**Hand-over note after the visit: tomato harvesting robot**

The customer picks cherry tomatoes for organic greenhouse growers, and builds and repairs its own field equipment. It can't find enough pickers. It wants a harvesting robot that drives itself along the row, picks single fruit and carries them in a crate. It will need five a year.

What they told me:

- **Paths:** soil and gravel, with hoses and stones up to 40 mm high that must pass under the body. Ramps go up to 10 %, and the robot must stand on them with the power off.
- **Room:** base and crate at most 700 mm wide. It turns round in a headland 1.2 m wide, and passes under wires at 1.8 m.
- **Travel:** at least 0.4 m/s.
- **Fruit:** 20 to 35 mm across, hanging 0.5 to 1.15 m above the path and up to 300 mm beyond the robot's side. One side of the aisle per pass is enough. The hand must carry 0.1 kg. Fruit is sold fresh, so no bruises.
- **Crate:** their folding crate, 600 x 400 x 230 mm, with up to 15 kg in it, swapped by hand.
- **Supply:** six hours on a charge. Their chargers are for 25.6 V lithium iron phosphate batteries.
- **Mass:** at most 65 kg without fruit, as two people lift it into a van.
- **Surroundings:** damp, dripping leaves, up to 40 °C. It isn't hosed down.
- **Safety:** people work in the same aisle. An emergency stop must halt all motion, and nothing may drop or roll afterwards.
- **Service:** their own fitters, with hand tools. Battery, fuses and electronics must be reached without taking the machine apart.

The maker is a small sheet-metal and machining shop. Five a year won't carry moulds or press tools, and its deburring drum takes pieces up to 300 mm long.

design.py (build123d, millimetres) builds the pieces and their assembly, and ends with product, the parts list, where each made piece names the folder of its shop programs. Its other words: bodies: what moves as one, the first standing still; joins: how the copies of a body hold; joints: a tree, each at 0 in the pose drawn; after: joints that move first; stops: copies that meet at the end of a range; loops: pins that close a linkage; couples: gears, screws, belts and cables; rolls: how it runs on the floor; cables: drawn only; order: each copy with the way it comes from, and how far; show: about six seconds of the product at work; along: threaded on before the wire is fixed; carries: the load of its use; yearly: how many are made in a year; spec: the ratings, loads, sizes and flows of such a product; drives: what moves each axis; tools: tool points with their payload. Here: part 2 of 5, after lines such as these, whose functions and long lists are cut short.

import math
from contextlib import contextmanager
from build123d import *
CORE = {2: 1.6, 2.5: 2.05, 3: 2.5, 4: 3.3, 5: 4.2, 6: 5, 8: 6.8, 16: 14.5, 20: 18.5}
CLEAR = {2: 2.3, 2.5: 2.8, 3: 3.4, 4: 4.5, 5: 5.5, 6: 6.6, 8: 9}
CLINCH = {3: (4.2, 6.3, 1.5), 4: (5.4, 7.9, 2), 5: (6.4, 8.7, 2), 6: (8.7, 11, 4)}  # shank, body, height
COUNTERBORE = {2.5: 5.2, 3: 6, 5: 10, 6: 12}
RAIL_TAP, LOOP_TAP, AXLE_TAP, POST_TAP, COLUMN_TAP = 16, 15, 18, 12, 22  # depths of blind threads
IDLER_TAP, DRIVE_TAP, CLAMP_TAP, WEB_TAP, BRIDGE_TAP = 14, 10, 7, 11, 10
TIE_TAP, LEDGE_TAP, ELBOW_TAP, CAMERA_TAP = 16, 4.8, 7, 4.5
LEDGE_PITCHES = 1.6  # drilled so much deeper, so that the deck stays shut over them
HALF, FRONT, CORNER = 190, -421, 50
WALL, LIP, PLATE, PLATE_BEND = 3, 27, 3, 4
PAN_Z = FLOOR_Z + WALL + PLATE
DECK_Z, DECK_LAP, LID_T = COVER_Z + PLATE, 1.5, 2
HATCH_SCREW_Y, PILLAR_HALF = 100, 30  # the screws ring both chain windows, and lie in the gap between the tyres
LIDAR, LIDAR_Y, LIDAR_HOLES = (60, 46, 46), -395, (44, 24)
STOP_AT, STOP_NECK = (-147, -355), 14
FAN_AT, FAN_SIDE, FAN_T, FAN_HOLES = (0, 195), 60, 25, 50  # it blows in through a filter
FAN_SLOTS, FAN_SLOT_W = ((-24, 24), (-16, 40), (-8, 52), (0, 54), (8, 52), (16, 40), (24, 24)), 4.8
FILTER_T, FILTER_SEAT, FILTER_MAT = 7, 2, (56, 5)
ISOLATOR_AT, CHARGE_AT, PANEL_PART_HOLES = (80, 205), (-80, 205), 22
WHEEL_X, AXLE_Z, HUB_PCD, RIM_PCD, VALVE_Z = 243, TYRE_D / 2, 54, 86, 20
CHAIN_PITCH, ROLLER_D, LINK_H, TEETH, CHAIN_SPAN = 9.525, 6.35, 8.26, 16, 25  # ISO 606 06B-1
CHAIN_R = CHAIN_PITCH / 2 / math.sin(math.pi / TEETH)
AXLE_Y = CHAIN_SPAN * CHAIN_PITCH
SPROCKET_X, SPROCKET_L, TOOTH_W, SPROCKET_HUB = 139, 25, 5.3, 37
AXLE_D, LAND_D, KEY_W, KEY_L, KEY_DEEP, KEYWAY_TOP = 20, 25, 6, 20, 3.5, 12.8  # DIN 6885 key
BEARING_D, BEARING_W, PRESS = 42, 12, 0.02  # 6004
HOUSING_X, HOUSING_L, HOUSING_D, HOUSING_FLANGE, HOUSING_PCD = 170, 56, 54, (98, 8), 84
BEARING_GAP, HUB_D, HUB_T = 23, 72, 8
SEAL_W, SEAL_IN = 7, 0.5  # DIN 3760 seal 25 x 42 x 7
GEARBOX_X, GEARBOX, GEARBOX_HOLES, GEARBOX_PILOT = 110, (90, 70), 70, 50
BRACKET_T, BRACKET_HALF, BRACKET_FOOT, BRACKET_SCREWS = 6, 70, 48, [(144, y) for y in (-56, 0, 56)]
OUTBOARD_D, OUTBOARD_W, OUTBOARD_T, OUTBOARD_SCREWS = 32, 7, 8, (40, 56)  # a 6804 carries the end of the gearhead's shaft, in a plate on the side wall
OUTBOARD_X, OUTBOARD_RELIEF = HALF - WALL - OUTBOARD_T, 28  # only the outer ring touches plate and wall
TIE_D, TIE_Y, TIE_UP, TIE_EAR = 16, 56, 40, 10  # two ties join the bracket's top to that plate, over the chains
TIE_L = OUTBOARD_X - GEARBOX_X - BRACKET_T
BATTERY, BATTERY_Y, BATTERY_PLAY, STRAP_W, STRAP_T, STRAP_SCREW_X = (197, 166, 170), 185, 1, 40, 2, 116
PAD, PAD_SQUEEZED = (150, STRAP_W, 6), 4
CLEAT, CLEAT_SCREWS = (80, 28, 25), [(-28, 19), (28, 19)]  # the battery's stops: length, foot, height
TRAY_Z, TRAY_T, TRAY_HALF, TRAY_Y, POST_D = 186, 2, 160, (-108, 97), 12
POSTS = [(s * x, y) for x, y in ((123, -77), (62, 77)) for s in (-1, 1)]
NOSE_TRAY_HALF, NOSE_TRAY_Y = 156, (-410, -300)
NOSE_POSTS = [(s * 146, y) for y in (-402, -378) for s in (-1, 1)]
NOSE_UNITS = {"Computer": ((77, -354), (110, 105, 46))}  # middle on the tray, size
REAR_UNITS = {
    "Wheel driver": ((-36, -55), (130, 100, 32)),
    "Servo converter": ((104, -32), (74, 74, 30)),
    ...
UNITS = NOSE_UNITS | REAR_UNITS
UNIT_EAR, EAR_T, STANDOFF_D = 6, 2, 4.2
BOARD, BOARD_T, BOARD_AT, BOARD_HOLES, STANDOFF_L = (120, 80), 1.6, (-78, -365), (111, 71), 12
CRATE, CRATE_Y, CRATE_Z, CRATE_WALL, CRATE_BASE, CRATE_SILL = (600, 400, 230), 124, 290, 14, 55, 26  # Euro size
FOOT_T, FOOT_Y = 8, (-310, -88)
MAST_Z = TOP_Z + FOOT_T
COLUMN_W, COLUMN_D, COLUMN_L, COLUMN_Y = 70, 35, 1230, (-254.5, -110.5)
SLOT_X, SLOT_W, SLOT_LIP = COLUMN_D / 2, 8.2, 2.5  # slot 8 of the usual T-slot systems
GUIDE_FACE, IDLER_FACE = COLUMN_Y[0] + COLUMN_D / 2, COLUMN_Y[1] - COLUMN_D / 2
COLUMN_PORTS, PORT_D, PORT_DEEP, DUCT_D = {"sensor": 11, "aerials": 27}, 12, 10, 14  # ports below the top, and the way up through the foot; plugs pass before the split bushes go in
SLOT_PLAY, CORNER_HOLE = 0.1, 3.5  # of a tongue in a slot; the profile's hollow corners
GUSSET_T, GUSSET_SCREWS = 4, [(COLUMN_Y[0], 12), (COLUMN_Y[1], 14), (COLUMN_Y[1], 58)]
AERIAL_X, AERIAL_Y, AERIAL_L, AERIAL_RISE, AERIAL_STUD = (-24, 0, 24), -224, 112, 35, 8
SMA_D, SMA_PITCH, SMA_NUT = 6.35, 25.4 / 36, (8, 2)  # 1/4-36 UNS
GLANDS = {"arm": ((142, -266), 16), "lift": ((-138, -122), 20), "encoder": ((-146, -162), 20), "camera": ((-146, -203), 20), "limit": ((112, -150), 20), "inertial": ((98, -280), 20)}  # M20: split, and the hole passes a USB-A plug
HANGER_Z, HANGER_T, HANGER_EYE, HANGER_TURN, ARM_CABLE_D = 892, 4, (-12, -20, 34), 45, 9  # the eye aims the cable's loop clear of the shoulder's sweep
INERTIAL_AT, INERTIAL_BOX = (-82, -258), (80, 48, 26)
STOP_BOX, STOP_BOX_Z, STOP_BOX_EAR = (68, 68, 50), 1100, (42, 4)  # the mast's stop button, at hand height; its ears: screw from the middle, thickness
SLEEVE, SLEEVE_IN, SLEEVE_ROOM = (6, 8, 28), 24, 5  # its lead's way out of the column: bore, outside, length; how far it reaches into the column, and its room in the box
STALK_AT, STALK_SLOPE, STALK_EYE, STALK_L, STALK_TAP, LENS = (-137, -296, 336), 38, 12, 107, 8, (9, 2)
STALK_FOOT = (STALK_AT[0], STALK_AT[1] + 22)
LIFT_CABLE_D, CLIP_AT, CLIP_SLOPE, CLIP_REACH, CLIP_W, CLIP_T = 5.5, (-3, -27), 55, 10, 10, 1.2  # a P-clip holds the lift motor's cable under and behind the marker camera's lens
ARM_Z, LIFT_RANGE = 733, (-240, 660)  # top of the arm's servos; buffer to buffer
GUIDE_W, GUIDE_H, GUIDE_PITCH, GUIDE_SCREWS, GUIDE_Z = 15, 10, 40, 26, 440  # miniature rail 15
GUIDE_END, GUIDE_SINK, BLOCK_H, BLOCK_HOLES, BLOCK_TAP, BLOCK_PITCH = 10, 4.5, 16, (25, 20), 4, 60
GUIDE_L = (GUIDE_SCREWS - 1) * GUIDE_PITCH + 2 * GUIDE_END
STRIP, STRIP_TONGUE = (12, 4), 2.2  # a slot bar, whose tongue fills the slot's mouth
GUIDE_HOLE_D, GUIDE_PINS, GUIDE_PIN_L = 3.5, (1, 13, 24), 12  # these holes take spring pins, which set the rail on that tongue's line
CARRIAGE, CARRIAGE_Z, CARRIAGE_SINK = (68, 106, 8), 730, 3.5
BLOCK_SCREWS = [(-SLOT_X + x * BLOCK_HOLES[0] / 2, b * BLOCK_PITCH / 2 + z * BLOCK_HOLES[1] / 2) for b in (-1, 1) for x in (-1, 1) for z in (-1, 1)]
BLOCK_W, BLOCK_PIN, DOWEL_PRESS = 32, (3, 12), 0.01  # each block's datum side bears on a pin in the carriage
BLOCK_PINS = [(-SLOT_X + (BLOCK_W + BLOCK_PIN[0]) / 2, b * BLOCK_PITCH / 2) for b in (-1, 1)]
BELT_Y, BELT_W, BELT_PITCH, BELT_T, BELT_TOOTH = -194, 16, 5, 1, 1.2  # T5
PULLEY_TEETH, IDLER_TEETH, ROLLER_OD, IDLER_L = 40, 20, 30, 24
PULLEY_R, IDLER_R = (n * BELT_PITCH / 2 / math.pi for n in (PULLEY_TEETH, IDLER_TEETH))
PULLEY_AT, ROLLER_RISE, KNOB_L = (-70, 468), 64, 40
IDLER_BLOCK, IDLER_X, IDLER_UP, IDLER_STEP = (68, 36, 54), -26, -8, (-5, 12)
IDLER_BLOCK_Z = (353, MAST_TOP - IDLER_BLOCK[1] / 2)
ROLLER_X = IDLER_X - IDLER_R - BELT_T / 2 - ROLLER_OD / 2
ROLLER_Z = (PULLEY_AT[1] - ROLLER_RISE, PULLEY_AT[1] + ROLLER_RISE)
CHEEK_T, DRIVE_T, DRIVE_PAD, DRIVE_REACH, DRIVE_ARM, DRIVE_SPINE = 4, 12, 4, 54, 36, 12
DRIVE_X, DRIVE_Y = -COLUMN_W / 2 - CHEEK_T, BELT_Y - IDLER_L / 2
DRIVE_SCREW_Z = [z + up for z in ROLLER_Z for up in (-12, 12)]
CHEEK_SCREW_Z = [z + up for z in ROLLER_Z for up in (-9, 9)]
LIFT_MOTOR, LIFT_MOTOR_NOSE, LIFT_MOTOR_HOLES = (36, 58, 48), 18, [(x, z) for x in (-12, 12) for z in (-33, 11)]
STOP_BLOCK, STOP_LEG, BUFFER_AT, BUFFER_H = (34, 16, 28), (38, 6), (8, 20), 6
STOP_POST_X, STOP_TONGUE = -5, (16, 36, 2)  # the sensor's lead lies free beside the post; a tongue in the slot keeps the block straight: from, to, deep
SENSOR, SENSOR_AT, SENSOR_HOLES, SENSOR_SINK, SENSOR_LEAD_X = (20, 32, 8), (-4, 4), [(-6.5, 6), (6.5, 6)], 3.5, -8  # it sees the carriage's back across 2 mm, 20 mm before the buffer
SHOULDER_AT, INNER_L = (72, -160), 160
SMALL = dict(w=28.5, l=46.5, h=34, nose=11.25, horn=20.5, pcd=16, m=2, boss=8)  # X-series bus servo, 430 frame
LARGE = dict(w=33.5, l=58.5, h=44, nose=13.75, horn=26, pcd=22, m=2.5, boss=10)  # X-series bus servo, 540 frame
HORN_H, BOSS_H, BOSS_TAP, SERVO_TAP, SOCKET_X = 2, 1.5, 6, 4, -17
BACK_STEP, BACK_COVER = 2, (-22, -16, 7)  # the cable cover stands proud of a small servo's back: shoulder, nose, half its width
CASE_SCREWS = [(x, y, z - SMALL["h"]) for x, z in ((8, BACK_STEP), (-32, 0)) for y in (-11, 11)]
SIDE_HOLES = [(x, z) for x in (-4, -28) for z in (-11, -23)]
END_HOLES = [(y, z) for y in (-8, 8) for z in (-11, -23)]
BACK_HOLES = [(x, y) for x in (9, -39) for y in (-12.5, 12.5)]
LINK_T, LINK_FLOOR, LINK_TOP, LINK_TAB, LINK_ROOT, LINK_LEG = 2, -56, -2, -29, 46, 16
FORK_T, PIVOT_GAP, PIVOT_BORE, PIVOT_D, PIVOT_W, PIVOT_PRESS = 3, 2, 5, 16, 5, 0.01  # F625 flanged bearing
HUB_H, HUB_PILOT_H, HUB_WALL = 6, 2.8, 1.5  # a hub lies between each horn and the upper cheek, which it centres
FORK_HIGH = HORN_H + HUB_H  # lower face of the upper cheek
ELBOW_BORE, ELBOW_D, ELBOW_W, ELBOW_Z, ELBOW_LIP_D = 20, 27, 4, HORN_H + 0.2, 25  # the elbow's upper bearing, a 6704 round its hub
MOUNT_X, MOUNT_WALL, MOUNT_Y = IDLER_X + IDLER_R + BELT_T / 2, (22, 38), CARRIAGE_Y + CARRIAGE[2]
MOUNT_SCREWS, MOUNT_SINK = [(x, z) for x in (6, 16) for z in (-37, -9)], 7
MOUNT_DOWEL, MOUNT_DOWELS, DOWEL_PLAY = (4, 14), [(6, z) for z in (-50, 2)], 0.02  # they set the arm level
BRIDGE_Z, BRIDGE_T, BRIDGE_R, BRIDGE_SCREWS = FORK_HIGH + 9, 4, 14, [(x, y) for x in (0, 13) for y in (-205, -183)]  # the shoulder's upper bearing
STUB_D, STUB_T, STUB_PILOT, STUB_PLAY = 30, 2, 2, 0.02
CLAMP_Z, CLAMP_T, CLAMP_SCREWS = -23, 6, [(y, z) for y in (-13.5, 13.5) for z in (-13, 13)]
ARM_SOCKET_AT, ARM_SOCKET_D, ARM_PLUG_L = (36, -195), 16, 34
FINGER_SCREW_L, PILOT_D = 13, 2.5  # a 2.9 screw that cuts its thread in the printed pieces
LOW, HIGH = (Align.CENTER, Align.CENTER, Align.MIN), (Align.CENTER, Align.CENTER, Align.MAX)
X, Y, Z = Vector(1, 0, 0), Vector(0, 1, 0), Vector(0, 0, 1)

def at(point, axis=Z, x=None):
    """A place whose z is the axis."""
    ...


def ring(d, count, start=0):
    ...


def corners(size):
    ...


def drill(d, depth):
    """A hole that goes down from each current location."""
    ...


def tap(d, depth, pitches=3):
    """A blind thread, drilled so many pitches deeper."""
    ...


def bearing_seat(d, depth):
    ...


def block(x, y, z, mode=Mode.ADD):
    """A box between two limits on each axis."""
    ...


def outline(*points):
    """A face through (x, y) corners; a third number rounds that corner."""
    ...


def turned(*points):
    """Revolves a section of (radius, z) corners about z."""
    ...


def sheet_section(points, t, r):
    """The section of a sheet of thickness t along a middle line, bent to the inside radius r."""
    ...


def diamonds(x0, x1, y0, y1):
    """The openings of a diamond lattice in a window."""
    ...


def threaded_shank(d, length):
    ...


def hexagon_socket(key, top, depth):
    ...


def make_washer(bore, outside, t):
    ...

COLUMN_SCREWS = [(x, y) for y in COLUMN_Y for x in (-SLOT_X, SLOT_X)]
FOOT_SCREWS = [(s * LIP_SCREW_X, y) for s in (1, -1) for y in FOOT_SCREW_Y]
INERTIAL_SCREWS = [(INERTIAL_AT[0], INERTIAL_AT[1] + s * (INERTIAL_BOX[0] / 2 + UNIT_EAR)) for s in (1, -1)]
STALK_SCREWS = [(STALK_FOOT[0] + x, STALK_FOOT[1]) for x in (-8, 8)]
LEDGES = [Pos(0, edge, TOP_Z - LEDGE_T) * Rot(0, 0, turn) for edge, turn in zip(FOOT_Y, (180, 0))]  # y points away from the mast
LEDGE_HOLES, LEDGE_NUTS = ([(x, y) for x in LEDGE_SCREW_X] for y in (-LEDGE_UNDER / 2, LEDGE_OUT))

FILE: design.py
def spacer_tube(bore, outside, length):
    edge = min(0.3, (outside - bore) / 8, length / 20)
    with BuildPart() as tube:
        turned((bore / 2, 0), (outside / 2 - edge, 0), (outside / 2, edge), (outside / 2, length - edge), (outside / 2 - edge, length), (bore / 2, length))
    return tube.part


def make_bearing_spacer():
    return spacer_tube(AXLE_D + 0.2, LAND_D, BEARING_GAP)


def make_sprocket_spacer():
    return spacer_tube(AXLE_D + 0.2, LAND_D, HOUSING_X - SPROCKET_X - SPROCKET_L)


def make_axle_bearing_inner():
    return make_washer(AXLE_D, 27, BEARING_W)


def outer_ring(bore, land, outside, w):
    """A ball bearing's outer ring with its seals, which lie below its faces inside the land."""
    r = outside / 2
    with BuildPart() as outer:
        turned((bore / 2, 0.3), (land / 2, 0.3), (land / 2, 0), (r - w / 20, 0), (r, w / 20), (r, w - w / 20), (r - w / 20, w), (land / 2, w), (land / 2, w - 0.3), (bore / 2, w - 0.3))
    return outer.part


def make_axle_bearing_outer():
    return outer_ring(27.1, 35, BEARING_D, BEARING_W)


def make_outboard_bearing_inner():
    return make_washer(AXLE_D, 23.8, OUTBOARD_W)


def make_outboard_bearing_outer():
    return outer_ring(23.9, OUTBOARD_RELIEF, OUTBOARD_D, OUTBOARD_W)


def make_axle_seal():
    r, out = LAND_D / 2, BEARING_D / 2
    with BuildPart() as seal:
        turned((r + 1.5, 0), (out - 0.6, 0), (out, 0.7), (out, SEAL_W - 0.7), (out - 0.6, SEAL_W), (out - 2.2, SEAL_W), (out - 2.2, 2), (r + 2.4, 2), (r + 2.4, 6.5), (r + 1.5, 6.5), (r, 5), (r + 1.4, 2))
    return seal.part


SET_SCREW_Z = SPROCKET_L / 2


def chain_wheel(*rows):
    seat, tip = 0.505 * ROLLER_D, CHAIN_R + 1.8
    with BuildPart() as sprocket:
        with BuildSketch(*[Plane.XY.offset(z - TOOTH_W / 2) for z in rows]):
            Circle(tip)
            with PolarLocations(CHAIN_R, TEETH):
                Circle(seat, mode=Mode.SUBTRACT)
                Polygon((-1.2, -2.9), (3, -4.4), (3, 4.4), (-1.2, 2.9), align=None, mode=Mode.SUBTRACT)
        extrude(amount=TOOTH_W)
        with Locations((0, 0, -TOOTH_W / 2)):
            Cylinder(SPROCKET_HUB / 2, SPROCKET_L, align=LOW)
        Hole(AXLE_D / 2)
        block((0, KEYWAY_TOP), (-KEY_W / 2, KEY_W / 2), (-SPROCKET_L, SPROCKET_L), Mode.SUBTRACT)
        with Locations(at((SPROCKET_HUB / 2, 0, SET_SCREW_Z), X)):
            drill(6, SPROCKET_HUB / 2)
    return sprocket.part


def make_sprocket():
    return chain_wheel(0)


def make_double_sprocket():
    return chain_wheel(0, SPROCKET_L - TOOTH_W)


def make_chain():
    half_turn = [Vector(CHAIN_R, 0).rotate(Axis.Z, 90 - 360 / TEETH * k) for k in range(TEETH // 2)]
    half = [Vector(k * CHAIN_PITCH, CHAIN_R) for k in range(CHAIN_SPAN)] + [p + X * AXLE_Y for p in half_turn]
    pins = half + [X * AXLE_Y - p for p in half]
    with BuildPart() as chain:
        with BuildSketch(Plane.XY.offset(2.86), Plane.XY.offset(-4.26)):  # inner plates
            with Locations((AXLE_Y / 2, 0)):
                SlotCenterToCenter(AXLE_Y, 2 * CHAIN_R + LINK_H)
                SlotCenterToCenter(AXLE_Y, 2 * CHAIN_R - LINK_H, mode=Mode.SUBTRACT)
        extrude(amount=1.4)
        with Locations(*pins):
            Cylinder(ROLLER_D / 2, 5.72)
        with BuildSketch(Plane.XY.offset(4.26), Plane.XY.offset(-5.36)):  # outer plates
            with Locations(*[at((p + q) / 2, Z, q - p) for p, q in zip(pins[::2], pins[1::2])]):
                SlotCenterToCenter(CHAIN_PITCH, LINK_H - 1)
        extrude(amount=1.1)
    return chain.part


def make_gearmotor():
    """Right-angle gearhead with its brushless motor and brake along x; the mounting face lies on z = 0."""
    side, deep = GEARBOX
    with BuildPart() as motor:
        Box(side, side, deep, align=HIGH)
        fillet(motor.edges().filter_by(Axis.Z), 6)
        Cylinder(GEARBOX_PILOT / 2, 3, align=LOW)
        with Locations(at((side / 2, 0, -deep / 2), X)):
            Cylinder(deep / 2 - 1, 140, align=LOW)
            Cylinder(deep / 2 - 4, 185, align=LOW)
        with Locations((0, 0, 3)):
            drill(AXLE_D + 0.06, 43)
        with Locations(*corners((GEARBOX_HOLES, GEARBOX_HOLES))):
            drill(6, 14)
    return motor.part


def make_gearmotor_shaft():
    end, seat = HALF - WALL + 1.5 - GEARBOX_X, SPROCKET_X - GEARBOX_X
    with BuildPart() as shaft:
        turned((0, -39.9), (AXLE_D / 2, -39.9), (AXLE_D / 2, end - 1), (AXLE_D / 2 - 1, end), (0, end))
        block((0, AXLE_D / 2 - KEY_DEEP + KEY_W), (-KEY_W / 2, KEY_W / 2), (seat, seat + SPROCKET_L))  # its key
    return shaft.part


TIES = [(s * TIE_Y, TIE_UP) for s in (1, -1)]  # from the gearhead's shaft


def make_motor_bracket():
    mid, shoulder = BRACKET_T / 2, AXLE_Z - PAN_Z
    top = shoulder + TIE_UP + TIE_EAR
    with BuildPart() as bracket:
        extrude(Plane.XZ * sheet_section([(mid, top), (mid, mid), (BRACKET_FOOT, mid)], BRACKET_T, 1.5 * BRACKET_T), amount=BRACKET_HALF, both=True)
        fillet(bracket.edges().filter_by(Axis.X).group_by(Axis.Z)[-1], TIE_EAR)
        with BuildSketch(Plane.YZ):
            with Locations((0, shoulder)):
                Circle(GEARBOX_PILOT / 2 + 0.15)
                with Locations(*corners((GEARBOX_HOLES, GEARBOX_HOLES)), *TIES):
                    Circle(CLEAR[6] / 2)
        extrude(amount=BRACKET_T, mode=Mode.SUBTRACT)
        with Locations(*[(x - GEARBOX_X, y, BRACKET_T) for x, y in BRACKET_SCREWS]):
            drill(6, BRACKET_T)
    return bracket.part


def tapped_post(d, length, m, deep):
    with BuildPart() as post:
        Cylinder(d / 2, length, align=LOW)
        with Locations((0, 0, length), at((0, 0, 0), -Z)):
            tap(m, deep)
    return post.part


def make_drive_tie():
    return tapped_post(TIE_D, TIE_L, 6, TIE_TAP)


def make_outboard_plate():
    """Its y points up and its z at the side wall, into which it leads the chains' pull and the gearhead's reaction. It finds its place on the shaft before the ties are tightened."""
    low, wide, top = -OUTBOARD_SCREWS[1] / 2 - 9, TIE_Y + TIE_EAR, TIE_UP + TIE_EAR
    half = [(PILLAR_HALF, low, 9), (PILLAR_HALF, TIE_UP - 30, 15), (wide, TIE_UP - TIE_EAR + 2, 8), (wide, top, 8)]
    with BuildPart() as plate:
        extrude(outline(*half, *[(-x, y, r) for x, y, r in half[::-1]]), amount=OUTBOARD_T)
        with Locations((0, 0, OUTBOARD_T)):
            bearing_seat(OUTBOARD_D - PRESS, OUTBOARD_W)
            drill(OUTBOARD_RELIEF, OUTBOARD_T)
            with Locations(*TIES):
                drill(CLEAR[6], OUTBOARD_T)
            with Locations(*corners(OUTBOARD_SCREWS)):
                drill(6, OUTBOARD_T)
    return plate.part


# ================================================================ supply and control
BATTERY_POLES = [(x, -55) for x in (-60, 60)]


def make_battery():
    with BuildPart() as battery:
        Box(*BATTERY, align=LOW)
        fillet(battery.edges().filter_by(Axis.Z), 6)
        with Locations(*[(*p, BATTERY[2]) for p in BATTERY_POLES]):
            Box(22, 22, 14, align=LOW)  # poles under their boots
    return battery.part


def make_battery_pad():  # at its free thickness
    with BuildPart() as pad:
        Box(*PAD, align=HIGH)
    return pad.part


STRAP_LEG, STRAP_TOP, STRAP_TOE = BATTERY[0] / 2 + BATTERY_PLAY + STRAP_T / 2, BATTERY[2] + PAD_SQUEEZED + STRAP_T / 2, STRAP_SCREW_X + 9


def make_battery_strap():
    leg, top, toe = STRAP_LEG, STRAP_TOP, STRAP_TOE
    with BuildPart() as strap:
        extrude(Plane.XZ * sheet_section([(-toe, STRAP_T / 2), (-leg, STRAP_T / 2), (-leg, top), (leg, top), (leg, STRAP_T / 2), (toe, STRAP_T / 2)], STRAP_T, STRAP_T), amount=STRAP_W / 2, both=True)
        with Locations((-STRAP_SCREW_X, 0, STRAP_T), (STRAP_SCREW_X, 0, STRAP_T)):
            drill(CLEAR[5], STRAP_T)
    return strap.part


def make_battery_stop():
    """An angle on the floor before and behind the battery; its y points away from it."""
    length, foot, high = CLEAT
    with BuildPart() as stop:
        extrude(Plane.YZ * sheet_section([(PLATE / 2, high), (PLATE / 2, PLATE / 2), (foot, PLATE / 2)], PLATE, PLATE_BEND), amount=length / 2, both=True)
        extrude(Plane.XZ * outline((-length / 2, 0), (length / 2, 0), (length / 2, high, 5), (-length / 2, high, 5)), amount=foot, both=True, mode=Mode.INTERSECT)
        with Locations(*[(*p, PLATE) for p in CLEAT_SCREWS]):
            drill(CLEAR[5], PLATE)
    return stop.part


def make_tray_post():
    return tapped_post(POST_D, TRAY_Z - PAN_Z, 5, POST_TAP)


def ear_screws(units):
    return [(x + s * (size[0] / 2 + UNIT_EAR), y) for (x, y), size in units.values() for s in (1, -1)]


BOARD_SCREWS = [(BOARD_AT[0] + x, BOARD_AT[1] + y) for x, y in corners(BOARD_HOLES)]


def tray(t, half, ends, posts, units, *holes):
    with BuildPart() as plate:
        with BuildSketch():
            with Locations((0, sum(ends) / 2)):
                RectangleRounded(2 * half, ends[1] - ends[0], 8)
            for spots, d in ((posts, CLEAR[5]), (ear_screws(units), CLINCH[4][0]), *holes):
                with Locations(*spots):
                    Circle(d / 2, mode=Mode.SUBTRACT)
            for middle, (length, width, _) in units.values():
                if width > 60:  # air for the undersides of the large units
                    with Locations(middle):
                        RectangleRounded(length - 30, width - 40, 8, mode=Mode.SUBTRACT)
        extrude(amount=t)
    return plate.part


def make_electronics_tray():
    return tray(TRAY_T, TRAY_HALF, TRAY_Y, POSTS, REAR_UNITS)


def make_nose_tray():
    """It lies low, to leave room for the computer's plugs, and shields the control board from the air outlets."""
    return tray(PLATE, NOSE_TRAY_HALF, NOSE_TRAY_Y, NOSE_POSTS, NOSE_UNITS, (BOARD_SCREWS, STANDOFF_D), ([(0, LIDAR_Y)], DUCT_D))


def cased_unit(size, fins=0):
    """A bought unit in a case with two ears; its sockets lie in a strip along each long edge of the top."""
    length, width, high = size
    with BuildPart() as unit:
        Box(*size, align=LOW)
        fillet(unit.edges().filter_by(Axis.Z), 3)
        with BuildSketch():
            RectangleRounded(length + 4 * UNIT_EAR, min(width - 8, 30), 3)
            with GridLocations(length + 2 * UNIT_EAR, 0, 2, 1):
                Circle(CLEAR[4] / 2, mode=Mode.SUBTRACT)
        extrude(amount=EAR_T)
        with Locations((0, 0, high)):
            if fins:
                with GridLocations((length - 10) / fins, 0, fins, 1):
                    Box(4, width - 36, 8, align=HIGH, mode=Mode.SUBTRACT)
            with GridLocations(12, max(width - 16, 12), int(length / 12) - 1, 2):
                Box(9, 7, 1, align=HIGH, mode=Mode.SUBTRACT)
    return unit.part


def make_computer():
    return cased_unit(UNITS["Computer"][1], 12)


def make_router():
    return cased_unit(UNITS["Router"][1])


def make_wheel_driver():
    return cased_unit(UNITS["Wheel driver"][1], 14)


def make_lift_driver():
    return cased_unit(UNITS["Lift driver"][1])


def make_servo_converter():
    return cased_unit(UNITS["Servo converter"][1], 8)


def make_servo_fuses():
    return cased_unit(UNITS["Servo fuses"][1])


def make_contactor():
    return cased_unit(UNITS["Contactor"][1])


def make_fuse_holder():
    return cased_unit(UNITS["Fuse holder"][1])


def make_fuse_block():
    return cased_unit(UNITS["Fuse block"][1])


def make_control_board():
    with BuildPart() as board:
        with BuildSketch():
            RectangleRounded(*BOARD, 3)
            with Locations(*corners(BOARD_HOLES)):
                Circle(3.2 / 2, mode=Mode.SUBTRACT)
        extrude(amount=BOARD_T)
    return board.part


def make_fan():
    with BuildPart() as fan:
        with BuildSketch():
            RectangleRounded(FAN_SIDE, FAN_SIDE, 4)
            Circle(FAN_SIDE / 2 - 1.5, mode=Mode.SUBTRACT)
            Circle(14)
            with PolarLocations(21, 7):
                Rectangle(18, 5, rotation=25)
            with Locations(*corners((FAN_HOLES, FAN_HOLES))):
                Circle(4.3 / 2, mode=Mode.SUBTRACT)
        extrude(amount=FAN_T)
    return fan.part


def make_filter_frame():  # drawn in one with its snap-on grille
    with BuildPart() as frame:
        with BuildSketch():
            RectangleRounded(FAN_SIDE + 4, FAN_SIDE + 4, 5)
            for y, length in FAN_SLOTS:
                with Locations((0, y)):
                    SlotOverall(length, FAN_SLOT_W, mode=Mode.SUBTRACT)
        extrude(amount=FILTER_T)
        with Locations(at((0, 0, 0), -Z)):
            drill(*FILTER_MAT)
        with Locations(*[(*p, FILTER_T) for p in corners((FAN_HOLES, FAN_HOLES))]):
            CounterBoreHole(CLEAR[4] / 2, 4.2, FILTER_T - FILTER_SEAT)
    return frame.part


def make_filter_mat():
    with BuildPart() as mat:
        Cylinder(FILTER_MAT[0] / 2, FILTER_MAT[1], align=LOW)
    return mat.part


def panel_part(deep, nose):
    """A part that is screwed behind the rear plate, with its nose through a 25 mm hole."""
    with BuildPart() as part:
        Box(40, 2 * PANEL_PART_HOLES + 12, deep, align=HIGH)
        fillet(part.edges().filter_by(Axis.Z), 5)
        Cylinder(12, nose, align=LOW)
        with Locations((0, -PANEL_PART_HOLES), (0, PANEL_PART_HOLES)):
            drill(4, 9)
    return part.part


def make_isolator():
    with BuildPart() as isolator:
        add(panel_part(36, 8))
        Box(6, 22, 20, align=LOW)
    return isolator.part


def make_charge_socket():
    with BuildPart() as socket:
        add(panel_part(24, 8))
        with Locations((0, 0, 8)):
            drill(19, 12)
        block((-1.5, 1.5), (8, 10), (-4, 8))  # its key
    return socket.part


# ================================================================ sensors and the stop button
def make_lidar():
    with BuildPart() as lidar:
        Box(*LIDAR, align=HIGH)
        fillet(lidar.edges().filter_by(Axis.Z), 4)
        turned((0, -LIDAR[2]), (20, -LIDAR[2]), (17, -LIDAR[2] - 20, 2), (0, -LIDAR[2] - 20))  # the scanning window
        with Locations(*corners(LIDAR_HOLES)):
            drill(3, 7)
    return lidar.part


def make_stop_body():
    with BuildPart() as body:
        turned((0, -STOP_NECK), (11, -STOP_NECK), (11, 0), (14.5, 0), (14.5, 8, 1), (0, 8))
    return body.part


def make_stop_head():
    with BuildPart() as head:
        turned((0, 8), (9, 8), (9, 11), (15, 11), (17.5, 17), (17.5, 29, 3), (0, 30))
    return head.part


def make_stop_nut():
    with BuildPart() as nut:
        turned((11, -6), (14.5, -6), (14.5, 0), (11, 0))
    return nut.part


def make_stop_contacts():
    with BuildPart() as contacts:
        Box(28, 28, 6, align=HIGH)
        with GridLocations(10, 0, 2, 1):
            Box(9.7, 36, 30, align=HIGH)
    return contacts.part


def make_stop_box():
    """The mast's stop button in its sealed box; the lead comes in from behind, through a sleeve."""
    hole, t = STOP_BOX_EAR
    with BuildPart() as box:
        Box(*STOP_BOX, align=LOW)
        fillet(box.edges().filter_by(Axis.Z), 6)
        with BuildSketch():
            RectangleRounded(20, 2 * (hole + 8), 4)
            with Locations((0, -hole), (0, hole)):
                Circle(CLEAR[5] / 2, mode=Mode.SUBTRACT)
        extrude(amount=t)
        with Locations((0, 0, STOP_BOX[2])):
            Cylinder(14.5, 8, align=LOW)
        with Locations(at((0, 0, 0), -Z)):
            drill(SLEEVE[1] + 0.2, SLEEVE_ROOM)
    return box.part


def make_stop_box_head():
    return make_stop_head()


def make_lead_sleeve():
    return spacer_tube(*SLEEVE)


def make_inertial_sensor():
    with BuildPart() as sensor:
        Box(*INERTIAL_BOX, align=LOW)
        fillet(sensor.edges().filter_by(Axis.Z), 8)
        chamfer(sensor.edges().group_by(Axis.Z)[-1], 2)
        with BuildSketch():
            RectangleRounded(INERTIAL_BOX[0] + 4 * UNIT_EAR, 20, 4)
            with GridLocations(INERTIAL_BOX[0] + 2 * UNIT_EAR, 0, 2, 1):
                Circle(CLEAR[4] / 2, mode=Mode.SUBTRACT)
        extrude(amount=EAR_T)
    return sensor.part


def make_camera_bracket():
    high, toe = STALK_AT[2] - MAST_Z, STALK_FOOT[1] - STALK_AT[1] + 8
    with BuildPart() as bracket:
        extrude(Plane.YZ * sheet_section([(PLATE / 2, high + 15), (PLATE / 2, PLATE / 2), (toe, PLATE / 2)], PLATE, PLATE_BEND), amount=15, both=True)
        with BuildSketch(Plane.XZ):
            with Locations((0, high / 2 - 10)):
                SlotCenterToCenter(high + 20, 30, rotation=90)
            with Locations((0, high)):
                Circle(CLEAR[5] / 2, mode=Mode.SUBTRACT)
                with Locations(CLIP_AT):
                    Circle(CLINCH[4][0] / 2, mode=Mode.SUBTRACT)
        extrude(amount=-toe, mode=Mode.INTERSECT)
        with Locations(*[(x - STALK_FOOT[0], y - STALK_AT[1], PLATE) for x, y in STALK_SCREWS]):
            drill(CLEAR[4], PLATE)
    return bracket.part


def make_marker_camera():
    """A drum that looks ahead along z and is screwed on from behind; its tail lies along x and ends in the sealed coupling of its lead."""
    mid = STALK_EYE / 2
    with BuildPart() as camera:
        Cylinder(13, STALK_EYE, align=LOW)
        fillet(camera.edges().group_by(Axis.Z)[-1], 4)
        revolve(Pos(0, 0, mid) * outline((8, 0), (8, 4.5), (42, 4.5), (50, 12), (STALK_L - 3, 12), (STALK_L - 3, 13), (STALK_L + 3, 13), (STALK_L + 3, 9), (STALK_L, 9), (STALK_L, 0)), axis=Axis((0, 0, mid), X))
        with Locations((0, 0, STALK_EYE)):
            drill(*LENS)
        with Locations(at((0, 0, 0), -Z)):
            drill(5, STALK_TAP)
    return camera.part


def make_marker_lens():
    with BuildPart() as lens:
        Cylinder(LENS[0] / 2, LENS[1], align=HIGH)
    return lens.part


# ================================================================ folding crate
def make_crate_base():
    length, width, _ = CRATE
    with BuildPart() as base:
        Box(length, width, CRATE_BASE, align=LOW)
        block((CRATE_WALL - length / 2, length / 2 - CRATE_WALL), (CRATE_WALL - width / 2, width / 2 - CRATE_WALL), (4, CRATE_BASE), Mode.SUBTRACT)
        block((-length, length), (CRATE_WALL - width / 2, width / 2 - CRATE_WALL), (CRATE_SILL, CRATE_BASE), Mode.SUBTRACT)
        for s in (1, -1):
            block((26 - length / 2, length / 2 - 26), (s * width / 2, s * (width / 2 - 3)), (5, CRATE_BASE - 8), Mode.SUBTRACT)
            for x in (-1, 1):
                block((x * (length / 2 - 4), x * (length / 2 - 20)), (s * width / 2, s * (width / 2 - 10)), (10, 38), Mode.SUBTRACT)
            for y0, y1 in ((-170, -60), (-25, 25), (60, 170)):  # hinge pockets
                block((s * length / 2, s * (length / 2 - 9)), (y0, y1), (12, 21), Mode.SUBTRACT)
        with GridLocations(52, 60, 10, 5):
            Box(36, 6, 8, mode=Mode.SUBTRACT)  # drains
    return base.part


def make_crate_side():
    half, top = CRATE[0] / 2, CRATE[2]
    bays = ((22 - half, -74), (-62, 62), (74, half - 22))
    windows = [(*bay, 62, 165) for bay in bays] + [(*bay, 177, 207) for bay in bays[::2]]
    with BuildPart() as side:
        block((-half, half), (CRATE_BASE, top), (-CRATE_WALL, 0))
        for x0, x1, y0, y1 in windows:
            block((x0, x1), (y0, y1), (-7, 0), Mode.SUBTRACT)
        block(bays[1], (175, 208), (-CRATE_WALL, 0), Mode.SUBTRACT)  # hand hole
        for s in (1, -1):
            for y0, y1 in ((60, 66), (98, 108), (158, 170), (208, 224)):  # the corner's catches
                block((s * (half - 4), s * (half - 18)), (y0, y1), (-11, 0), Mode.SUBTRACT)
        block((22 - half, half - 22), (62, 172), (-CRATE_WALL, -10), Mode.SUBTRACT)
        extrude([f for w in windows for f in diamonds(*w)], amount=CRATE_WALL, dir=-Z, mode=Mode.SUBTRACT)
    return side.part


def make_crate_end():
    half, top = CRATE[1] / 2 - CRATE_WALL, CRATE[2]
    window = (22 - half, half - 22, 44, 136)
    with BuildPart() as end:
        block((-half, half), (CRATE_SILL, top), (-CRATE_WALL, 0))
        block(window[:2], window[2:], (-10, 0), Mode.SUBTRACT)
        block((-64, 64), (162, 198), (-CRATE_WALL, 0), Mode.SUBTRACT)  # hand hole
        block((-80, 80), (148, 156), (-8, 0), Mode.SUBTRACT)
        for s in (1, -1):
            for x0, x1 in ((76, 108), (116, half - 22)):  # the latch slides
                block((s * x0, s * x1), (160, 202), (-10, 0), Mode.SUBTRACT)
            block((s * (half - 14), s * (half - 5)), (44, top - 12), (-10, 0), Mode.SUBTRACT)
        extrude(diamonds(*window), amount=CRATE_WALL, dir=-Z, mode=Mode.SUBTRACT)
    return end.part


# ================================================================ mast
LEDGE_SCREWS = [ledge * Pos(*p) * Rot(180, 0, 0) for ledge in LEDGES for p in LEDGE_HOLES]

def make_mast_foot():
    with BuildPart() as foot:
        with BuildSketch():
            with Locations((0, sum(FOOT_Y) / 2)):
                RectangleRounded(2 * (HALF + DECK_LAP), FOOT_Y[1] - FOOT_Y[0], 3)
            for spots, d in ((FOOT_SCREWS, CLEAR[6]), (COLUMN_SCREWS, CLEAR[8]), ([(0, COLUMN_Y[0])], DUCT_D), (INERTIAL_SCREWS + STALK_SCREWS, 4), *[([spot], d) for spot, d in GLANDS.values()]):
                with Locations(*spots):
                    Circle(d / 2, mode=Mode.SUBTRACT)
        extrude(amount=FOOT_T)
        with Locations(*[at((screw.position.X, screw.position.Y, 0), -Z) for screw in LEDGE_SCREWS]):
            tap(3, LEDGE_TAP, LEDGE_PITCHES)
    return foot.part


def column_section():
    """The extruded profile: six T-slots, two screw ports, hollow corners and a duct for cables."""
    face = COLUMN_D / 2
    half = [(SLOT_W / 2, face + 1), (SLOT_W / 2, face - SLOT_LIP), (10.8, face - SLOT_LIP), (10.8, face - 5), (4.8, face - 11)]
    slot = outline(*half, *[(-x, y) for x, y in half[::-1]])
    quarter = [(11, 5), (4.7, 11.3), (4.7, face - 2.2)]
    upper = quarter + [(-x, y) for x, y in quarter[::-1]]
    with BuildSketch() as section:
        RectangleRounded(COLUMN_W, COLUMN_D, 2)
        for s in (1, -1):
            add([Pos(s * SLOT_X, 0) * Rot(0, 0, turn) * slot for turn in (0, 180, -90 * s)], mode=Mode.SUBTRACT)
        with Locations((-SLOT_X, 0), (SLOT_X, 0)):
            Circle(CORE[8] / 2, mode=Mode.SUBTRACT)
        with Locations(*corners((COLUMN_W - 2 * CORNER_HOLE, COLUMN_D - 2 * CORNER_HOLE))):
            Circle(CORNER_HOLE / 2, mode=Mode.SUBTRACT)
        add(outline(*upper, *[(-x, -y) for x, y in upper]), mode=Mode.SUBTRACT)
    return section.face()


def make_column():
    with BuildPart() as column:
        extrude(column_section(), amount=COLUMN_L, dir=Z)
        with Locations(*[at((x, 0, z), way) for x in (-SLOT_X, SLOT_X) for z, way in ((0, -Z), (COLUMN_L, Z))]):
            drill(8, COLUMN_TAP)
        with Locations(*[at((0, COLUMN_D / 2, COLUMN_L - down), Y) for down in COLUMN_PORTS.values()]):
            drill(PORT_D, PORT_DEEP)
    return column.part


def make_guide_column():
    """The front column, with a hole from its left slot into the duct, behind the stop box."""
    with BuildPart() as column:
        add(make_column())
        with Locations(at((-COLUMN_W / 2, 0, STOP_BOX_Z - MAST_Z), -X)):
            drill(SLEEVE[1], SLEEVE_IN + 2)
    return column.part


def make_mast_gusset():
    front, rear = COLUMN_Y[0] - COLUMN_D / 2 + 3, COLUMN_Y[1] + COLUMN_D / 2 - 3
    with BuildPart() as gusset:
        with BuildSketch():
            add(outline((front, 0, 2), (rear, 0, 2), (rear, 72, 3), (IDLER_FACE, 72, 6), (GUIDE_FACE + 15, 24, 10), (front, 24, 3)))
            with Locations(*GUSSET_SCREWS):
                Circle(CLEAR[5] / 2, mode=Mode.SUBTRACT)
        extrude(amount=GUSSET_T / 2, both=True)
    return gusset.part


def make_mast_cap():
    with BuildPart() as cap:
        with BuildSketch():
            with Locations((0, sum(COLUMN_Y) / 2)):
                RectangleRounded(COLUMN_W, COLUMN_Y[1] - COLUMN_Y[0] + COLUMN_D, 2)
            with Locations(*COLUMN_SCREWS):
                Circle(CLEAR[8] / 2, mode=Mode.SUBTRACT)
            with Locations(*[(x, AERIAL_Y) for x in AERIAL_X]):
                Circle(CLEAR[6] / 2, mode=Mode.SUBTRACT)
        extrude(amount=PLATE)
    return cap.part


def make_aerial():
    with BuildPart() as aerial:
        turned((0, -AERIAL_STUD), (SMA_D / 2, -AERIAL_STUD), (SMA_D / 2, 0), (5.5, 0), (5.5, 7), (0, 7))
        with Locations((0, 0, 9)):
            Sphere(5.4)
        rise = math.radians(AERIAL_RISE)
        with Locations(at((0, 0, 9), (math.cos(rise), 0, math.sin(rise)))):
            Cone(5, 3, AERIAL_L, align=LOW)
    return aerial.part


EYE = Pos(*HANGER_EYE) * Rot(0, 90 - HANGER_TURN, 0)  # its z runs along the cable
EYE_W, EYE_SCREW = 14, EYE * at((-4.5, -11, 0), -X)


def make_cable_hanger():
    """A post with a slit eye, which a screw draws shut on the arm cable."""
    x, y, out = HANGER_EYE
    with BuildPart() as hanger:
        with BuildSketch():
            SlotCenterToCenter(2 * SLOT_X, 16)
            Circle(14)
            add(outline((x - 6, 0), (x - 6, y - 9), (x + 6, y - 9), (x + 6, 0)))
        extrude(amount=HANGER_T)
        turned((7, HANGER_T), (11, HANGER_T), (11, 8), (7, 8))
        block((x - 6, x + 6), (y - 9, y + 8), (0, out - 6))
        extrude(EYE * outline((-8.5, 8.5, 8), (-8.5, -7, 3), (-4.5, -7), (-4.5, -15.5, 2), (8.5, -15.5, 2), (8.5, 8.5, 4)), amount=EYE_W / 2, both=True)
        with Locations(EYE):
            Cylinder(ARM_CABLE_D / 2 + 0.1, 3 * EYE_W, mode=Mode.SUBTRACT)
            Box(1.5, 16, 2 * EYE_W, align=(Align.CENTER, Align.MAX, Align.CENTER), mode=Mode.SUBTRACT)
        with Locations(EYE_SCREW):
            drill(3.2, 4.5)
            drill(PILOT_D, FINGER_SCREW_L + 1.5)
        with Locations((-SLOT_X, 0, HANGER_T), (SLOT_X, 0, HANGER_T)):
            drill(CLEAR[5], HANGER_T)
    return hanger.part


# ================================================================ lift
GUIDE_HOLES = [GUIDE_END + k * GUIDE_PITCH for k in range(GUIDE_SCREWS)]
PINNED, SCREWED = ([x for k, x in enumerate(GUIDE_HOLES) if (k in GUIDE_PINS) == pin] for pin in (True, False))


def guide_section(play):
    half = [(GUIDE_W / 2, -1), (GUIDE_W / 2, 5.5), (6.3, 6.5), (6.3, 7.5), (GUIDE_W / 2, 8.5), (GUIDE_W / 2, GUIDE_H)]
    half = [(x + play, max(y, 0) + play * (y == GUIDE_H)) for x, y in half]
    return Plane.YZ * outline(*half, *[(-x, y) for x, y in half[::-1]])


def make_guide_rail():
    with BuildPart() as rail:
        extrude(guide_section(0), amount=GUIDE_L)
        with Locations(*[(x, 0, GUIDE_H) for x in GUIDE_HOLES]):
            CounterBoreHole(GUIDE_HOLE_D / 2, COUNTERBORE[3] / 2, GUIDE_SINK)
    return rail.part


def make_guide_block():
    with BuildPart() as slide:
        block((-13.5, 13.5), (-BLOCK_W / 2, BLOCK_W / 2), (4, BLOCK_H))
        block((-21, 21), (-15.5, 15.5), (4.3, BLOCK_H - 0.5))  # end caps and wipers
        extrude(guide_section(0.04), amount=22, both=True, mode=Mode.SUBTRACT)
        with Locations(*[(x, y, BLOCK_H) for y, x in corners(BLOCK_HOLES)]):
            drill(3, BLOCK_TAP)
    return slide.part


def strip_section():
    """It bears on the slot's lips at y = 0."""
    half = [(STRIP[0] / 2, -STRIP[1]), (STRIP[0] / 2, 0), ((SLOT_W - SLOT_PLAY) / 2, 0), ((SLOT_W - SLOT_PLAY) / 2, STRIP_TONGUE)]
    return outline(*half, *[(-x, y) for x, y in half[::-1]])


def make_nut_strip():
    with BuildPart() as strip:
        extrude(Plane.YZ * strip_section(), amount=GUIDE_L)
        for spots, d in ((SCREWED, 3), (PINNED, GUIDE_HOLE_D)):
            with Locations(*[(x, 0, STRIP_TONGUE) for x in spots]):
                drill(d, STRIP[1] + STRIP_TONGUE)
    return strip.part


CARRIAGE_PINS = {BLOCK_PIN: BLOCK_PINS, MOUNT_DOWEL: [(x, z + ARM_Z - CARRIAGE_Z) for x, z in MOUNT_DOWELS]}


def make_carriage():
    """Its z points to the rear and its x to the robot's right."""
    with BuildPart() as carriage:
        with BuildSketch():
            RectangleRounded(*CARRIAGE[:2], 2)
        extrude(amount=CARRIAGE[2])
        with Locations(*[(-x, z, CARRIAGE[2]) for x, z in BLOCK_SCREWS]):
            CounterBoreHole(CLEAR[3] / 2, COUNTERBORE[3] / 2, CARRIAGE_SINK)
        with Locations(*[(-x, z + ARM_Z - CARRIAGE_Z, CARRIAGE[2]) for x, z in MOUNT_SCREWS]):
            drill(4, CARRIAGE[2])
        for (d, _), spots in CARRIAGE_PINS.items():
            with Locations(*[(-x, z, CARRIAGE[2]) for x, z in spots]):
                drill(d - DOWEL_PRESS, CARRIAGE[2])
    return carriage.part


def make_idler_block():
    width, high, deep = IDLER_BLOCK
    with BuildPart() as post:
        with BuildSketch():
            RectangleRounded(width, high, 2)
        extrude(amount=deep)
        block((IDLER_STEP[0], width), (-high, high), (IDLER_STEP[1], deep), Mode.SUBTRACT)
        with Locations((IDLER_X, IDLER_UP, deep)):
            tap(5, IDLER_TAP)
        with Locations((-SLOT_X, 0, deep)):
            drill(COUNTERBORE[5], deep - IDLER_STEP[1])
        with Locations(*[(x, 0, IDLER_STEP[1]) for x in (-SLOT_X, SLOT_X)]):
            drill(CLEAR[5], IDLER_STEP[1])
    return post.part


def make_drive_plate():
    """Its x and y are the robot's x and z; it carries the lift motor and the two tension rollers."""
    left, spine, arm = DRIVE_X - DRIVE_REACH, DRIVE_X - DRIVE_SPINE, DRIVE_ARM / 2
    low, high = ROLLER_Z
    pad_top = PULLEY_AT[1] + LIFT_MOTOR_NOSE
    with BuildPart() as plate:
        extrude(outline((DRIVE_X, low - arm), (DRIVE_X, high + arm), (left, high + arm, 3), (left, high - arm, 3), (spine, high - arm, 6), (spine, pad_top, 6),
                        (left, pad_top, 3), (left, low - arm, 3)), amount=DRIVE_T)
        extrude(Pos(0, 0, DRIVE_PAD) * outline((left - 5, low + arm), (spine, low + arm, 6), (spine, pad_top + 6), (left - 5, pad_top + 6)), amount=DRIVE_T, mode=Mode.SUBTRACT)
        with BuildSketch():
            with Locations(PULLEY_AT):
                Circle(8)
                with Locations(*LIFT_MOTOR_HOLES):
                    Circle(CLEAR[3] / 2)
            with Locations(*[(ROLLER_X - 2, z) for z in ROLLER_Z]):
                SlotCenterToCenter(10, CLEAR[5])
        extrude(amount=DRIVE_T, mode=Mode.SUBTRACT)
        with Locations(*[at((PULLEY_AT[0] + x, PULLEY_AT[1] + z, 0), -Z) for x, z in LIFT_MOTOR_HOLES]):
            Cone(CLEAR[3] / 2, 1.12 * 3, 1.12 * 3 - CLEAR[3] / 2, align=HIGH, mode=Mode.SUBTRACT)
        with Locations(*[at((DRIVE_X, z, DRIVE_T / 2), X) for z in DRIVE_SCREW_Z]):
            tap(4, DRIVE_TAP)
        with Locations(*[at((left, z, DRIVE_T / 2), -X) for z in ROLLER_Z]):
            drill(5, ROLLER_X - 4 - left)
    return plate.part


def make_drive_cheek():
    """Its x and y are the robot's y and z."""
    front, rear, neck, arm = COLUMN_Y[0] - COLUMN_D / 2 + 2, DRIVE_Y + 1, GUIDE_FACE + 4, DRIVE_ARM / 2
    low, high = ROLLER_Z
    with BuildPart() as cheek:
        with BuildSketch():
            add(outline((rear, low - arm, 2), (rear, high + arm, 2), (front, high + arm, 3), (front, high - arm, 3), (neck, high - arm, 6), (neck, low + arm, 6), (front, low + arm, 3), (front, low - arm, 3)))
            with Locations(*[(COLUMN_Y[0], z) for z in CHEEK_SCREW_Z]):
                Circle(CLEAR[5] / 2, mode=Mode.SUBTRACT)
            with Locations(*[(GUIDE_FACE + 6, z) for z in ROLLER_Z]):
                RectangleRounded(18, 22, 3, mode=Mode.SUBTRACT)
        extrude(amount=CHEEK_T)
        with Locations(*[(DRIVE_Y - DRIVE_T / 2, z, CHEEK_T) for z in DRIVE_SCREW_Z]):
            CounterSinkHole(CLEAR[4] / 2, 1.12 * 4, counter_sink_angle=90)
    return cheek.part


def make_lift_motor():
    width, high, deep = LIFT_MOTOR
    with BuildPart() as motor:
        block((-width / 2, width / 2), (LIFT_MOTOR_NOSE - high, LIFT_MOTOR_NOSE), (-deep, 0))
        chamfer(motor.edges().filter_by(Axis.Z), 3)
        Cylinder(7.9, 2, align=LOW)
        with Locations((0, 0, 2)):
            drill(10.06, 22)
        with Locations(*LIFT_MOTOR_HOLES):
            drill(3, 6)
        with Locations(at((0, 0, -deep), -Z)):
            Cylinder(12, 2, align=LOW)
        with Locations(*[at((x, y, -deep), -Z) for x, y in LIFT_MOTOR_HOLES]):
            drill(4.5, 1.5)
    return motor.part


PULLEY_FACE, PULLEY_FLANGE, PULLEY_HUB = BELT_W + 2, 1.5, 8
PULLEY_SCREW_Z = PULLEY_FACE / 2 + PULLEY_FLANGE + PULLEY_HUB / 2


def make_lift_motor_shaft():
    with BuildPart() as shaft:
        turned((0, -19.9), (5, -19.9), (5, 33.5), (4.5, 34), (0, 34))
        block((4, 6), (-5, 5), (20, 35), Mode.SUBTRACT)
    return shaft.part


def toothed_wheel(teeth, r, flange):
    tip, face = r - BELT_T / 2, PULLEY_FACE / 2
    with BuildPart() as wheel:
        with BuildSketch():
            Circle(tip)
            with PolarLocations(tip, teeth):
                Polygon((0.3, -1.7), (0.3, 1.7), (-1.9, 0.9), (-1.9, -0.9), align=None, mode=Mode.SUBTRACT)
        extrude(amount=face, both=True)
        with Locations((0, 0, face), at((0, 0, -face), -Z)):
            Cylinder(flange / 2, PULLEY_FLANGE, align=LOW)
    return wheel.part


def make_lift_pulley():
    with BuildPart() as pulley:
        add(toothed_wheel(PULLEY_TEETH, PULLEY_R, 70))
        with Locations((0, 0, PULLEY_SCREW_Z)):
            Cylinder(13, PULLEY_HUB)
        Hole(10 / 2)
        with Locations(at((13, 0, PULLEY_SCREW_Z), X)):
            drill(5, 13)
    return pulley.part


def make_idler():
    with BuildPart() as idler:
        add(toothed_wheel(IDLER_TEETH, IDLER_R, 36))
        Hole(4.03)
        with Locations((0, 0, 0)):
            Cylinder(6.05, 12.1, mode=Mode.SUBTRACT)
    return idler.part


def make_roller():
    with BuildPart() as roller:
        Cylinder(ROLLER_OD / 2, PULLEY_FACE + 2 * PULLEY_FLANGE)
        chamfer(roller.edges().filter_by(GeomType.CIRCLE), 0.5)
        Hole(4.03)
        Cylinder(6.05, 12.1, mode=Mode.SUBTRACT)
    return roller.part


def make_idler_core():
    """The inner rings and spacers of an idler's own bearings."""
    end = IDLER_L / 2
    with BuildPart() as core:
        half = [(6, 6), (4, 6), (4, end - 1), (7, end - 1), (7, end), (2.55, end)]
        turned(*half, *[(r, -z) for r, z in half[::-1]])
    return core.part


def make_roller_core():
    return make_idler_core()


IDLERS = [(IDLER_X, z + IDLER_UP) for z in IDLER_BLOCK_Z]
ROLLERS = [(ROLLER_X, z) for z in ROLLER_Z]
BELT_WHEELS = [(IDLERS[1], IDLER_R), (ROLLERS[1], -(ROLLER_OD + BELT_T) / 2), (PULLEY_AT, PULLEY_R), (ROLLERS[0], -(ROLLER_OD + BELT_T) / 2), (IDLERS[0], IDLER_R)]  # anticlockwise; minus: on its back


def belt_line(out):
    """The closed line that lies so far outside the belt's pitch line."""
    wheels = [(Vector(c), r + out) for c, r in BELT_WHEELS]
    runs = []
    for (a, ra), (b, rb) in zip(wheels, wheels[1:] + wheels[:1]):
        way = (b - a).normalized().rotate(Axis.Z, math.degrees(math.asin((ra - rb) / (b - a).length)))
        runs.append((a + way.cross(Z) * ra, b + way.cross(Z) * rb, way))
    edges = []
    for (start, end, way), after in zip(runs, runs[1:] + runs[:1]):
        edges += [Edge.make_line(start, end), Edge.make_tangent_arc(end, way, after[0])]
    return Wire(edges)


def make_lift_belt():  # drawn without its teeth
    with BuildPart() as belt:
        extrude(Face(belt_line(BELT_T / 2), [belt_line(-BELT_T / 2)]), amount=BELT_W / 2, both=True)
    return belt.part


def make_belt_clamp():
    with BuildPart() as clamp:
        Box(36, 40, CLAMP_T, align=LOW)
        with GridLocations(0, BELT_PITCH, 1, 7):
            Box(36, 2.6, 2 * BELT_TOOTH, mode=Mode.SUBTRACT)
        with Locations(*CLAMP_SCREWS):
            Hole(CLEAR[3] / 2)
    return clamp.part


def make_tension_knob():
    with BuildPart() as knob:
        turned(*threaded_shank(5, KNOB_L), (2.5, 0), (6, 0), (12, 3), (12, 11, 2), (0, 11))
        with PolarLocations(13.5, 8):
            Cylinder(2.6, 11, align=LOW, mode=Mode.SUBTRACT)
    return knob.part


SENSOR_SCREWS = [(SENSOR_AT[0] + x, SENSOR_AT[1] + y) for x, y in SENSOR_HOLES]
SENSOR_TAIL = Vector(SENSOR_LEAD_X, SENSOR_AT[1], STOP_LEG[1] + SENSOR[2] / 2)


def make_stop_block():
    """Its y points at the carriage and its z away from the column; the leg carries the limit sensor behind the carriage."""
    (width, long, high), (reach, t), (start, finish, deep) = STOP_BLOCK, STOP_LEG, STOP_TONGUE
    with BuildPart() as stop:
        for left, end, top in ((-width / 2, reach, t), (STOP_POST_X, 0, high)):
            extrude(outline((left, -long, 2), (width / 2, -long, 2), (width / 2, end, 2), (left, end, 2)), amount=top)
        with BuildSketch():
            with Locations((0, (start + finish) / 2)):
                RectangleRounded(SLOT_W - SLOT_PLAY, finish - start, 2)
        extrude(amount=-deep)
        with Locations((0, -long / 2, high)):
            drill(CLEAR[5], high)
        with Locations(*[(*p, t) for p in SENSOR_SCREWS]):
            drill(3, t)
    return stop.part


def make_limit_sensor():
    width, length, high = SENSOR
    with BuildPart() as sensor:
        Box(*SENSOR, align=(Align.CENTER, Align.MIN, Align.MIN))
        fillet(sensor.edges().filter_by(Axis.Z), 1.5)
        with Locations(*[(*p, high) for p in SENSOR_HOLES]):
            CounterBoreHole(CLEAR[3] / 2, COUNTERBORE[3] / 2, SENSOR_SINK)
        with Locations((0, length - width / 2, high)):
            drill(14, 0.2)  # the sensing face
    return sensor.part


# ================================================================ arm
def servo_case(s, holes):
    """A bus servo with its horn's face toward +z and its long side toward -x."""
    front, back, half = s["nose"], s["nose"] - s["l"], s["w"] / 2
    with BuildPart() as case:
        block((back, front), (-half, half), (-s["h"], 0))
        chamfer(case.edges().filter_by(Axis.Z), 2)
        for z in (-6, 6 - s["h"]):  # the joints of the three-part case
            with BuildSketch(Plane.XY.offset(z)):
                with Locations(((front + back) / 2, 0)):
                    Rectangle(s["l"] + 1, s["w"] + 1)
                    Rectangle(s["l"] - 0.6, s["w"] - 0.6, mode=Mode.SUBTRACT)
            extrude(amount=0.3, mode=Mode.SUBTRACT)
        drill(s["horn"] + 0.4, 2.2)
        drill(s["boss"] + 0.06, 12)
        for y in (-half, half):
            block((SOCKET_X - 5, SOCKET_X + 5), (y, y - math.copysign(4, y)), (-s["h"], 7 - s["h"]), Mode.SUBTRACT)
        with Locations(*holes):
            drill(2.5, SERVO_TAP)
        with Locations(at((0, 0, BACK_STEP * (s is SMALL) - s["h"]), -Z)):
            drill(s["horn"] - 4, 0.6)
        if s is SMALL:
            shoulder, nose, tip = BACK_COVER
            step = [(front, half), (shoulder, half), (shoulder, tip + nose - shoulder), (nose, tip)]
            extrude(Pos(0, 0, -s["h"]) * outline(*step, *[(x, -y) for x, y in step[::-1]]), amount=BACK_STEP, mode=Mode.SUBTRACT)
            with Locations(*[at(p, -Z) for p in CASE_SCREWS]):
                drill(4, 1.2)
    return case.part


def servo_horn(s):
    with BuildPart() as horn:
        turned((0, -11.9), (s["boss"] / 2, -11.9), (s["boss"] / 2, -2), (s["horn"] / 2, -2), (s["horn"] / 2, HORN_H), (s["boss"] / 2, HORN_H), (s["boss"] / 2, HORN_H + BOSS_H - 0.4), (s["boss"] / 2 - 0.4, HORN_H + BOSS_H), (0, HORN_H + BOSS_H))
        with Locations(*[(*p, HORN_H) for p in ring(s["pcd"], 8)]):
            drill(s["m"], SERVO_TAP)
        if s is SMALL:
            with Locations((0, 0, HORN_H + BOSS_H)):
                drill(2.5, BOSS_TAP)
    return horn.part


def servo_plugs(s):
    with BuildPart() as plugs:
        for y in (-s["w"] / 2, s["w"] / 2):
            block((SOCKET_X - 5, SOCKET_X + 5), (y, y - math.copysign(4, y)), (-s["h"], 7 - s["h"]))
    return plugs.part


SMALL_HOLES = [((x, s * SMALL["w"] / 2, z), Y * s) for x, z in SIDE_HOLES for s in (1, -1)] + [((SMALL["nose"], y, z), X) for y, z in END_HOLES]
LARGE_HOLES = [((x, y, -LARGE["h"]), -Z) for x, y in BACK_HOLES]


def make_servo():
    return servo_case(SMALL, [at(*hole) for hole in SMALL_HOLES])


def make_servo_horn():
    return servo_horn(SMALL)


def make_servo_plugs():
    return servo_plugs(SMALL)


def make_case_screw():  # its head
    with BuildPart() as head:
        Cylinder(2, 1.2, align=HIGH)
        hexagon_socket(1.5, 0, 0.8)
    return head.part


def make_shoulder_servo():
    return servo_case(LARGE, [at(*hole) for hole in LARGE_HOLES])


def make_shoulder_horn():
    return servo_horn(LARGE)


def make_shoulder_plugs():
    return servo_plugs(LARGE)


def make_shoulder_mount():
    sx, sy = SHOULDER_AT
    wall, rear, half = MOUNT_WALL[0], MOUNT_Y + MOUNT_WALL[1], LARGE["w"] / 2
    front, tail, ledge = sx + LARGE["nose"], sx + LARGE["nose"] - LARGE["l"], ARM_SOCKET_AT[0] + 13
    with BuildPart() as mount:
        extrude(Pos(0, 0, LINK_FLOOR) * outline((MOUNT_X, MOUNT_Y), (ledge, MOUNT_Y, 4), (ledge, sy - half, 11), (front, sy - half, 3), (front, sy + half, 3), (tail, sy + half, 3), (tail, rear, 11), (MOUNT_X, rear)), amount=-LARGE["h"] - LINK_FLOOR)
        block((MOUNT_X, wall - 2), (MOUNT_Y, rear), (LINK_FLOOR, BRIDGE_Z))
        with Locations(*[(*p, BRIDGE_Z) for p in BRIDGE_SCREWS]):
            tap(4, BRIDGE_TAP)
        with Locations((sx, sy, -LARGE["h"])):
            drill(5, 12)
        with Locations((*ARM_SOCKET_AT, -LARGE["h"])):
            drill(ARM_SOCKET_D, 12)
        with Locations(*[at((sx + x, sy + y, LINK_FLOOR), -Z) for x, y in BACK_HOLES]):
            drill(COUNTERBORE[2.5], MOUNT_SINK)
            drill(CLEAR[2.5], 12)
        with Locations(*[at((x, rear, z), Y) for x, z in MOUNT_SCREWS]):
            drill(CLEAR[4], MOUNT_WALL[1])
        with Locations(*[at((x, MOUNT_Y, z), -Y) for x, z in MOUNT_DOWELS]):
            drill(MOUNT_DOWEL[0] + DOWEL_PLAY, MOUNT_WALL[1])
        with Locations(*[at((MOUNT_X, BELT_Y + y, CLAMP_Z + z), -X) for y, z in CLAMP_SCREWS]):
            tap(3, CLAMP_TAP)
    return mount.part


def make_shoulder_bridge():
    """It holds the upper bearing over the servo. It is screwed down last, with the arm propped, so that the horn gives torque only."""
    middle, r = Vector(SHOULDER_AT), BRIDGE_R
    left, right, front, rear = MOUNT_X + 2, MOUNT_WALL[0] - 2, MOUNT_Y + 1, MOUNT_Y + MOUNT_WALL[1]
    side = Z.cross(middle - Vector(right, rear - r / 4)).normalized() * r
    with BuildPart() as bridge:
        with BuildSketch():
            add(outline((left, rear, 4), (left, front, 3), (right, front, 3), (right, rear - r, 5), tuple(middle - side)[:2], tuple(middle + side)[:2]))
            with Locations(middle):
                Circle(r)
            with Locations(*BRIDGE_SCREWS):
                Circle(CLEAR[4] / 2, mode=Mode.SUBTRACT)
            with Locations(middle):
                Circle((PIVOT_D - PIVOT_PRESS) / 2, mode=Mode.SUBTRACT)
        extrude(amount=BRIDGE_T)
    return bridge.part


def make_shoulder_stub():
    """It stands on the upper cheek under the horn's screws, centred in the hub; its journal floats lengthwise in the bridge's bearing."""
    pilot, journal, neck = LARGE["boss"] / 2, (PIVOT_BORE - STUB_PLAY) / 2, BRIDGE_Z - FORK_HIGH - FORK_T - 0.5
    top = neck + PIVOT_W + 1
    with BuildPart() as stub:
        turned((0, -STUB_PILOT), (pilot - 0.3, -STUB_PILOT), (pilot, 0.3 - STUB_PILOT), (pilot, 0), (STUB_D / 2, 0), (STUB_D / 2, STUB_T), (4, STUB_T, 1), (4, neck), (journal, neck), (journal, top - 0.5), (journal - 0.5, top), (0, top))
        with Locations(*[(*p, STUB_T) for p in ring(LARGE["pcd"], 8)]):
            drill(CLEAR[LARGE["m"]], STUB_T)
    return stub.part


def hub_pilot(s):
    return s["boss"] + 2 * HUB_WALL


def horn_hub(s, outside):
    """It is centred on the horn's boss, and the cheek's screws pass through it."""
    bore, pilot, r, top = (s["boss"] + STUB_PLAY) / 2, hub_pilot(s) / 2, outside / 2, HUB_H + HUB_PILOT_H
    with BuildPart() as hub:
        turned((bore, 0), (r, 0), (r, HUB_H - 0.3), (r - 0.3, HUB_H), (pilot, HUB_H), (pilot, top - 0.3), (pilot - 0.3, top), (bore, top))
        with Locations(*[(*p, HUB_H) for p in ring(s["pcd"], 8)]):
            drill(CLEAR[s["m"]], HUB_H)
    return hub.part


def make_shoulder_hub():
    return horn_hub(LARGE, LARGE["horn"] + 2)


def make_elbow_hub():  # its rim is the journal of the elbow's upper bearing
    return horn_hub(SMALL, ELBOW_BORE - STUB_PLAY)
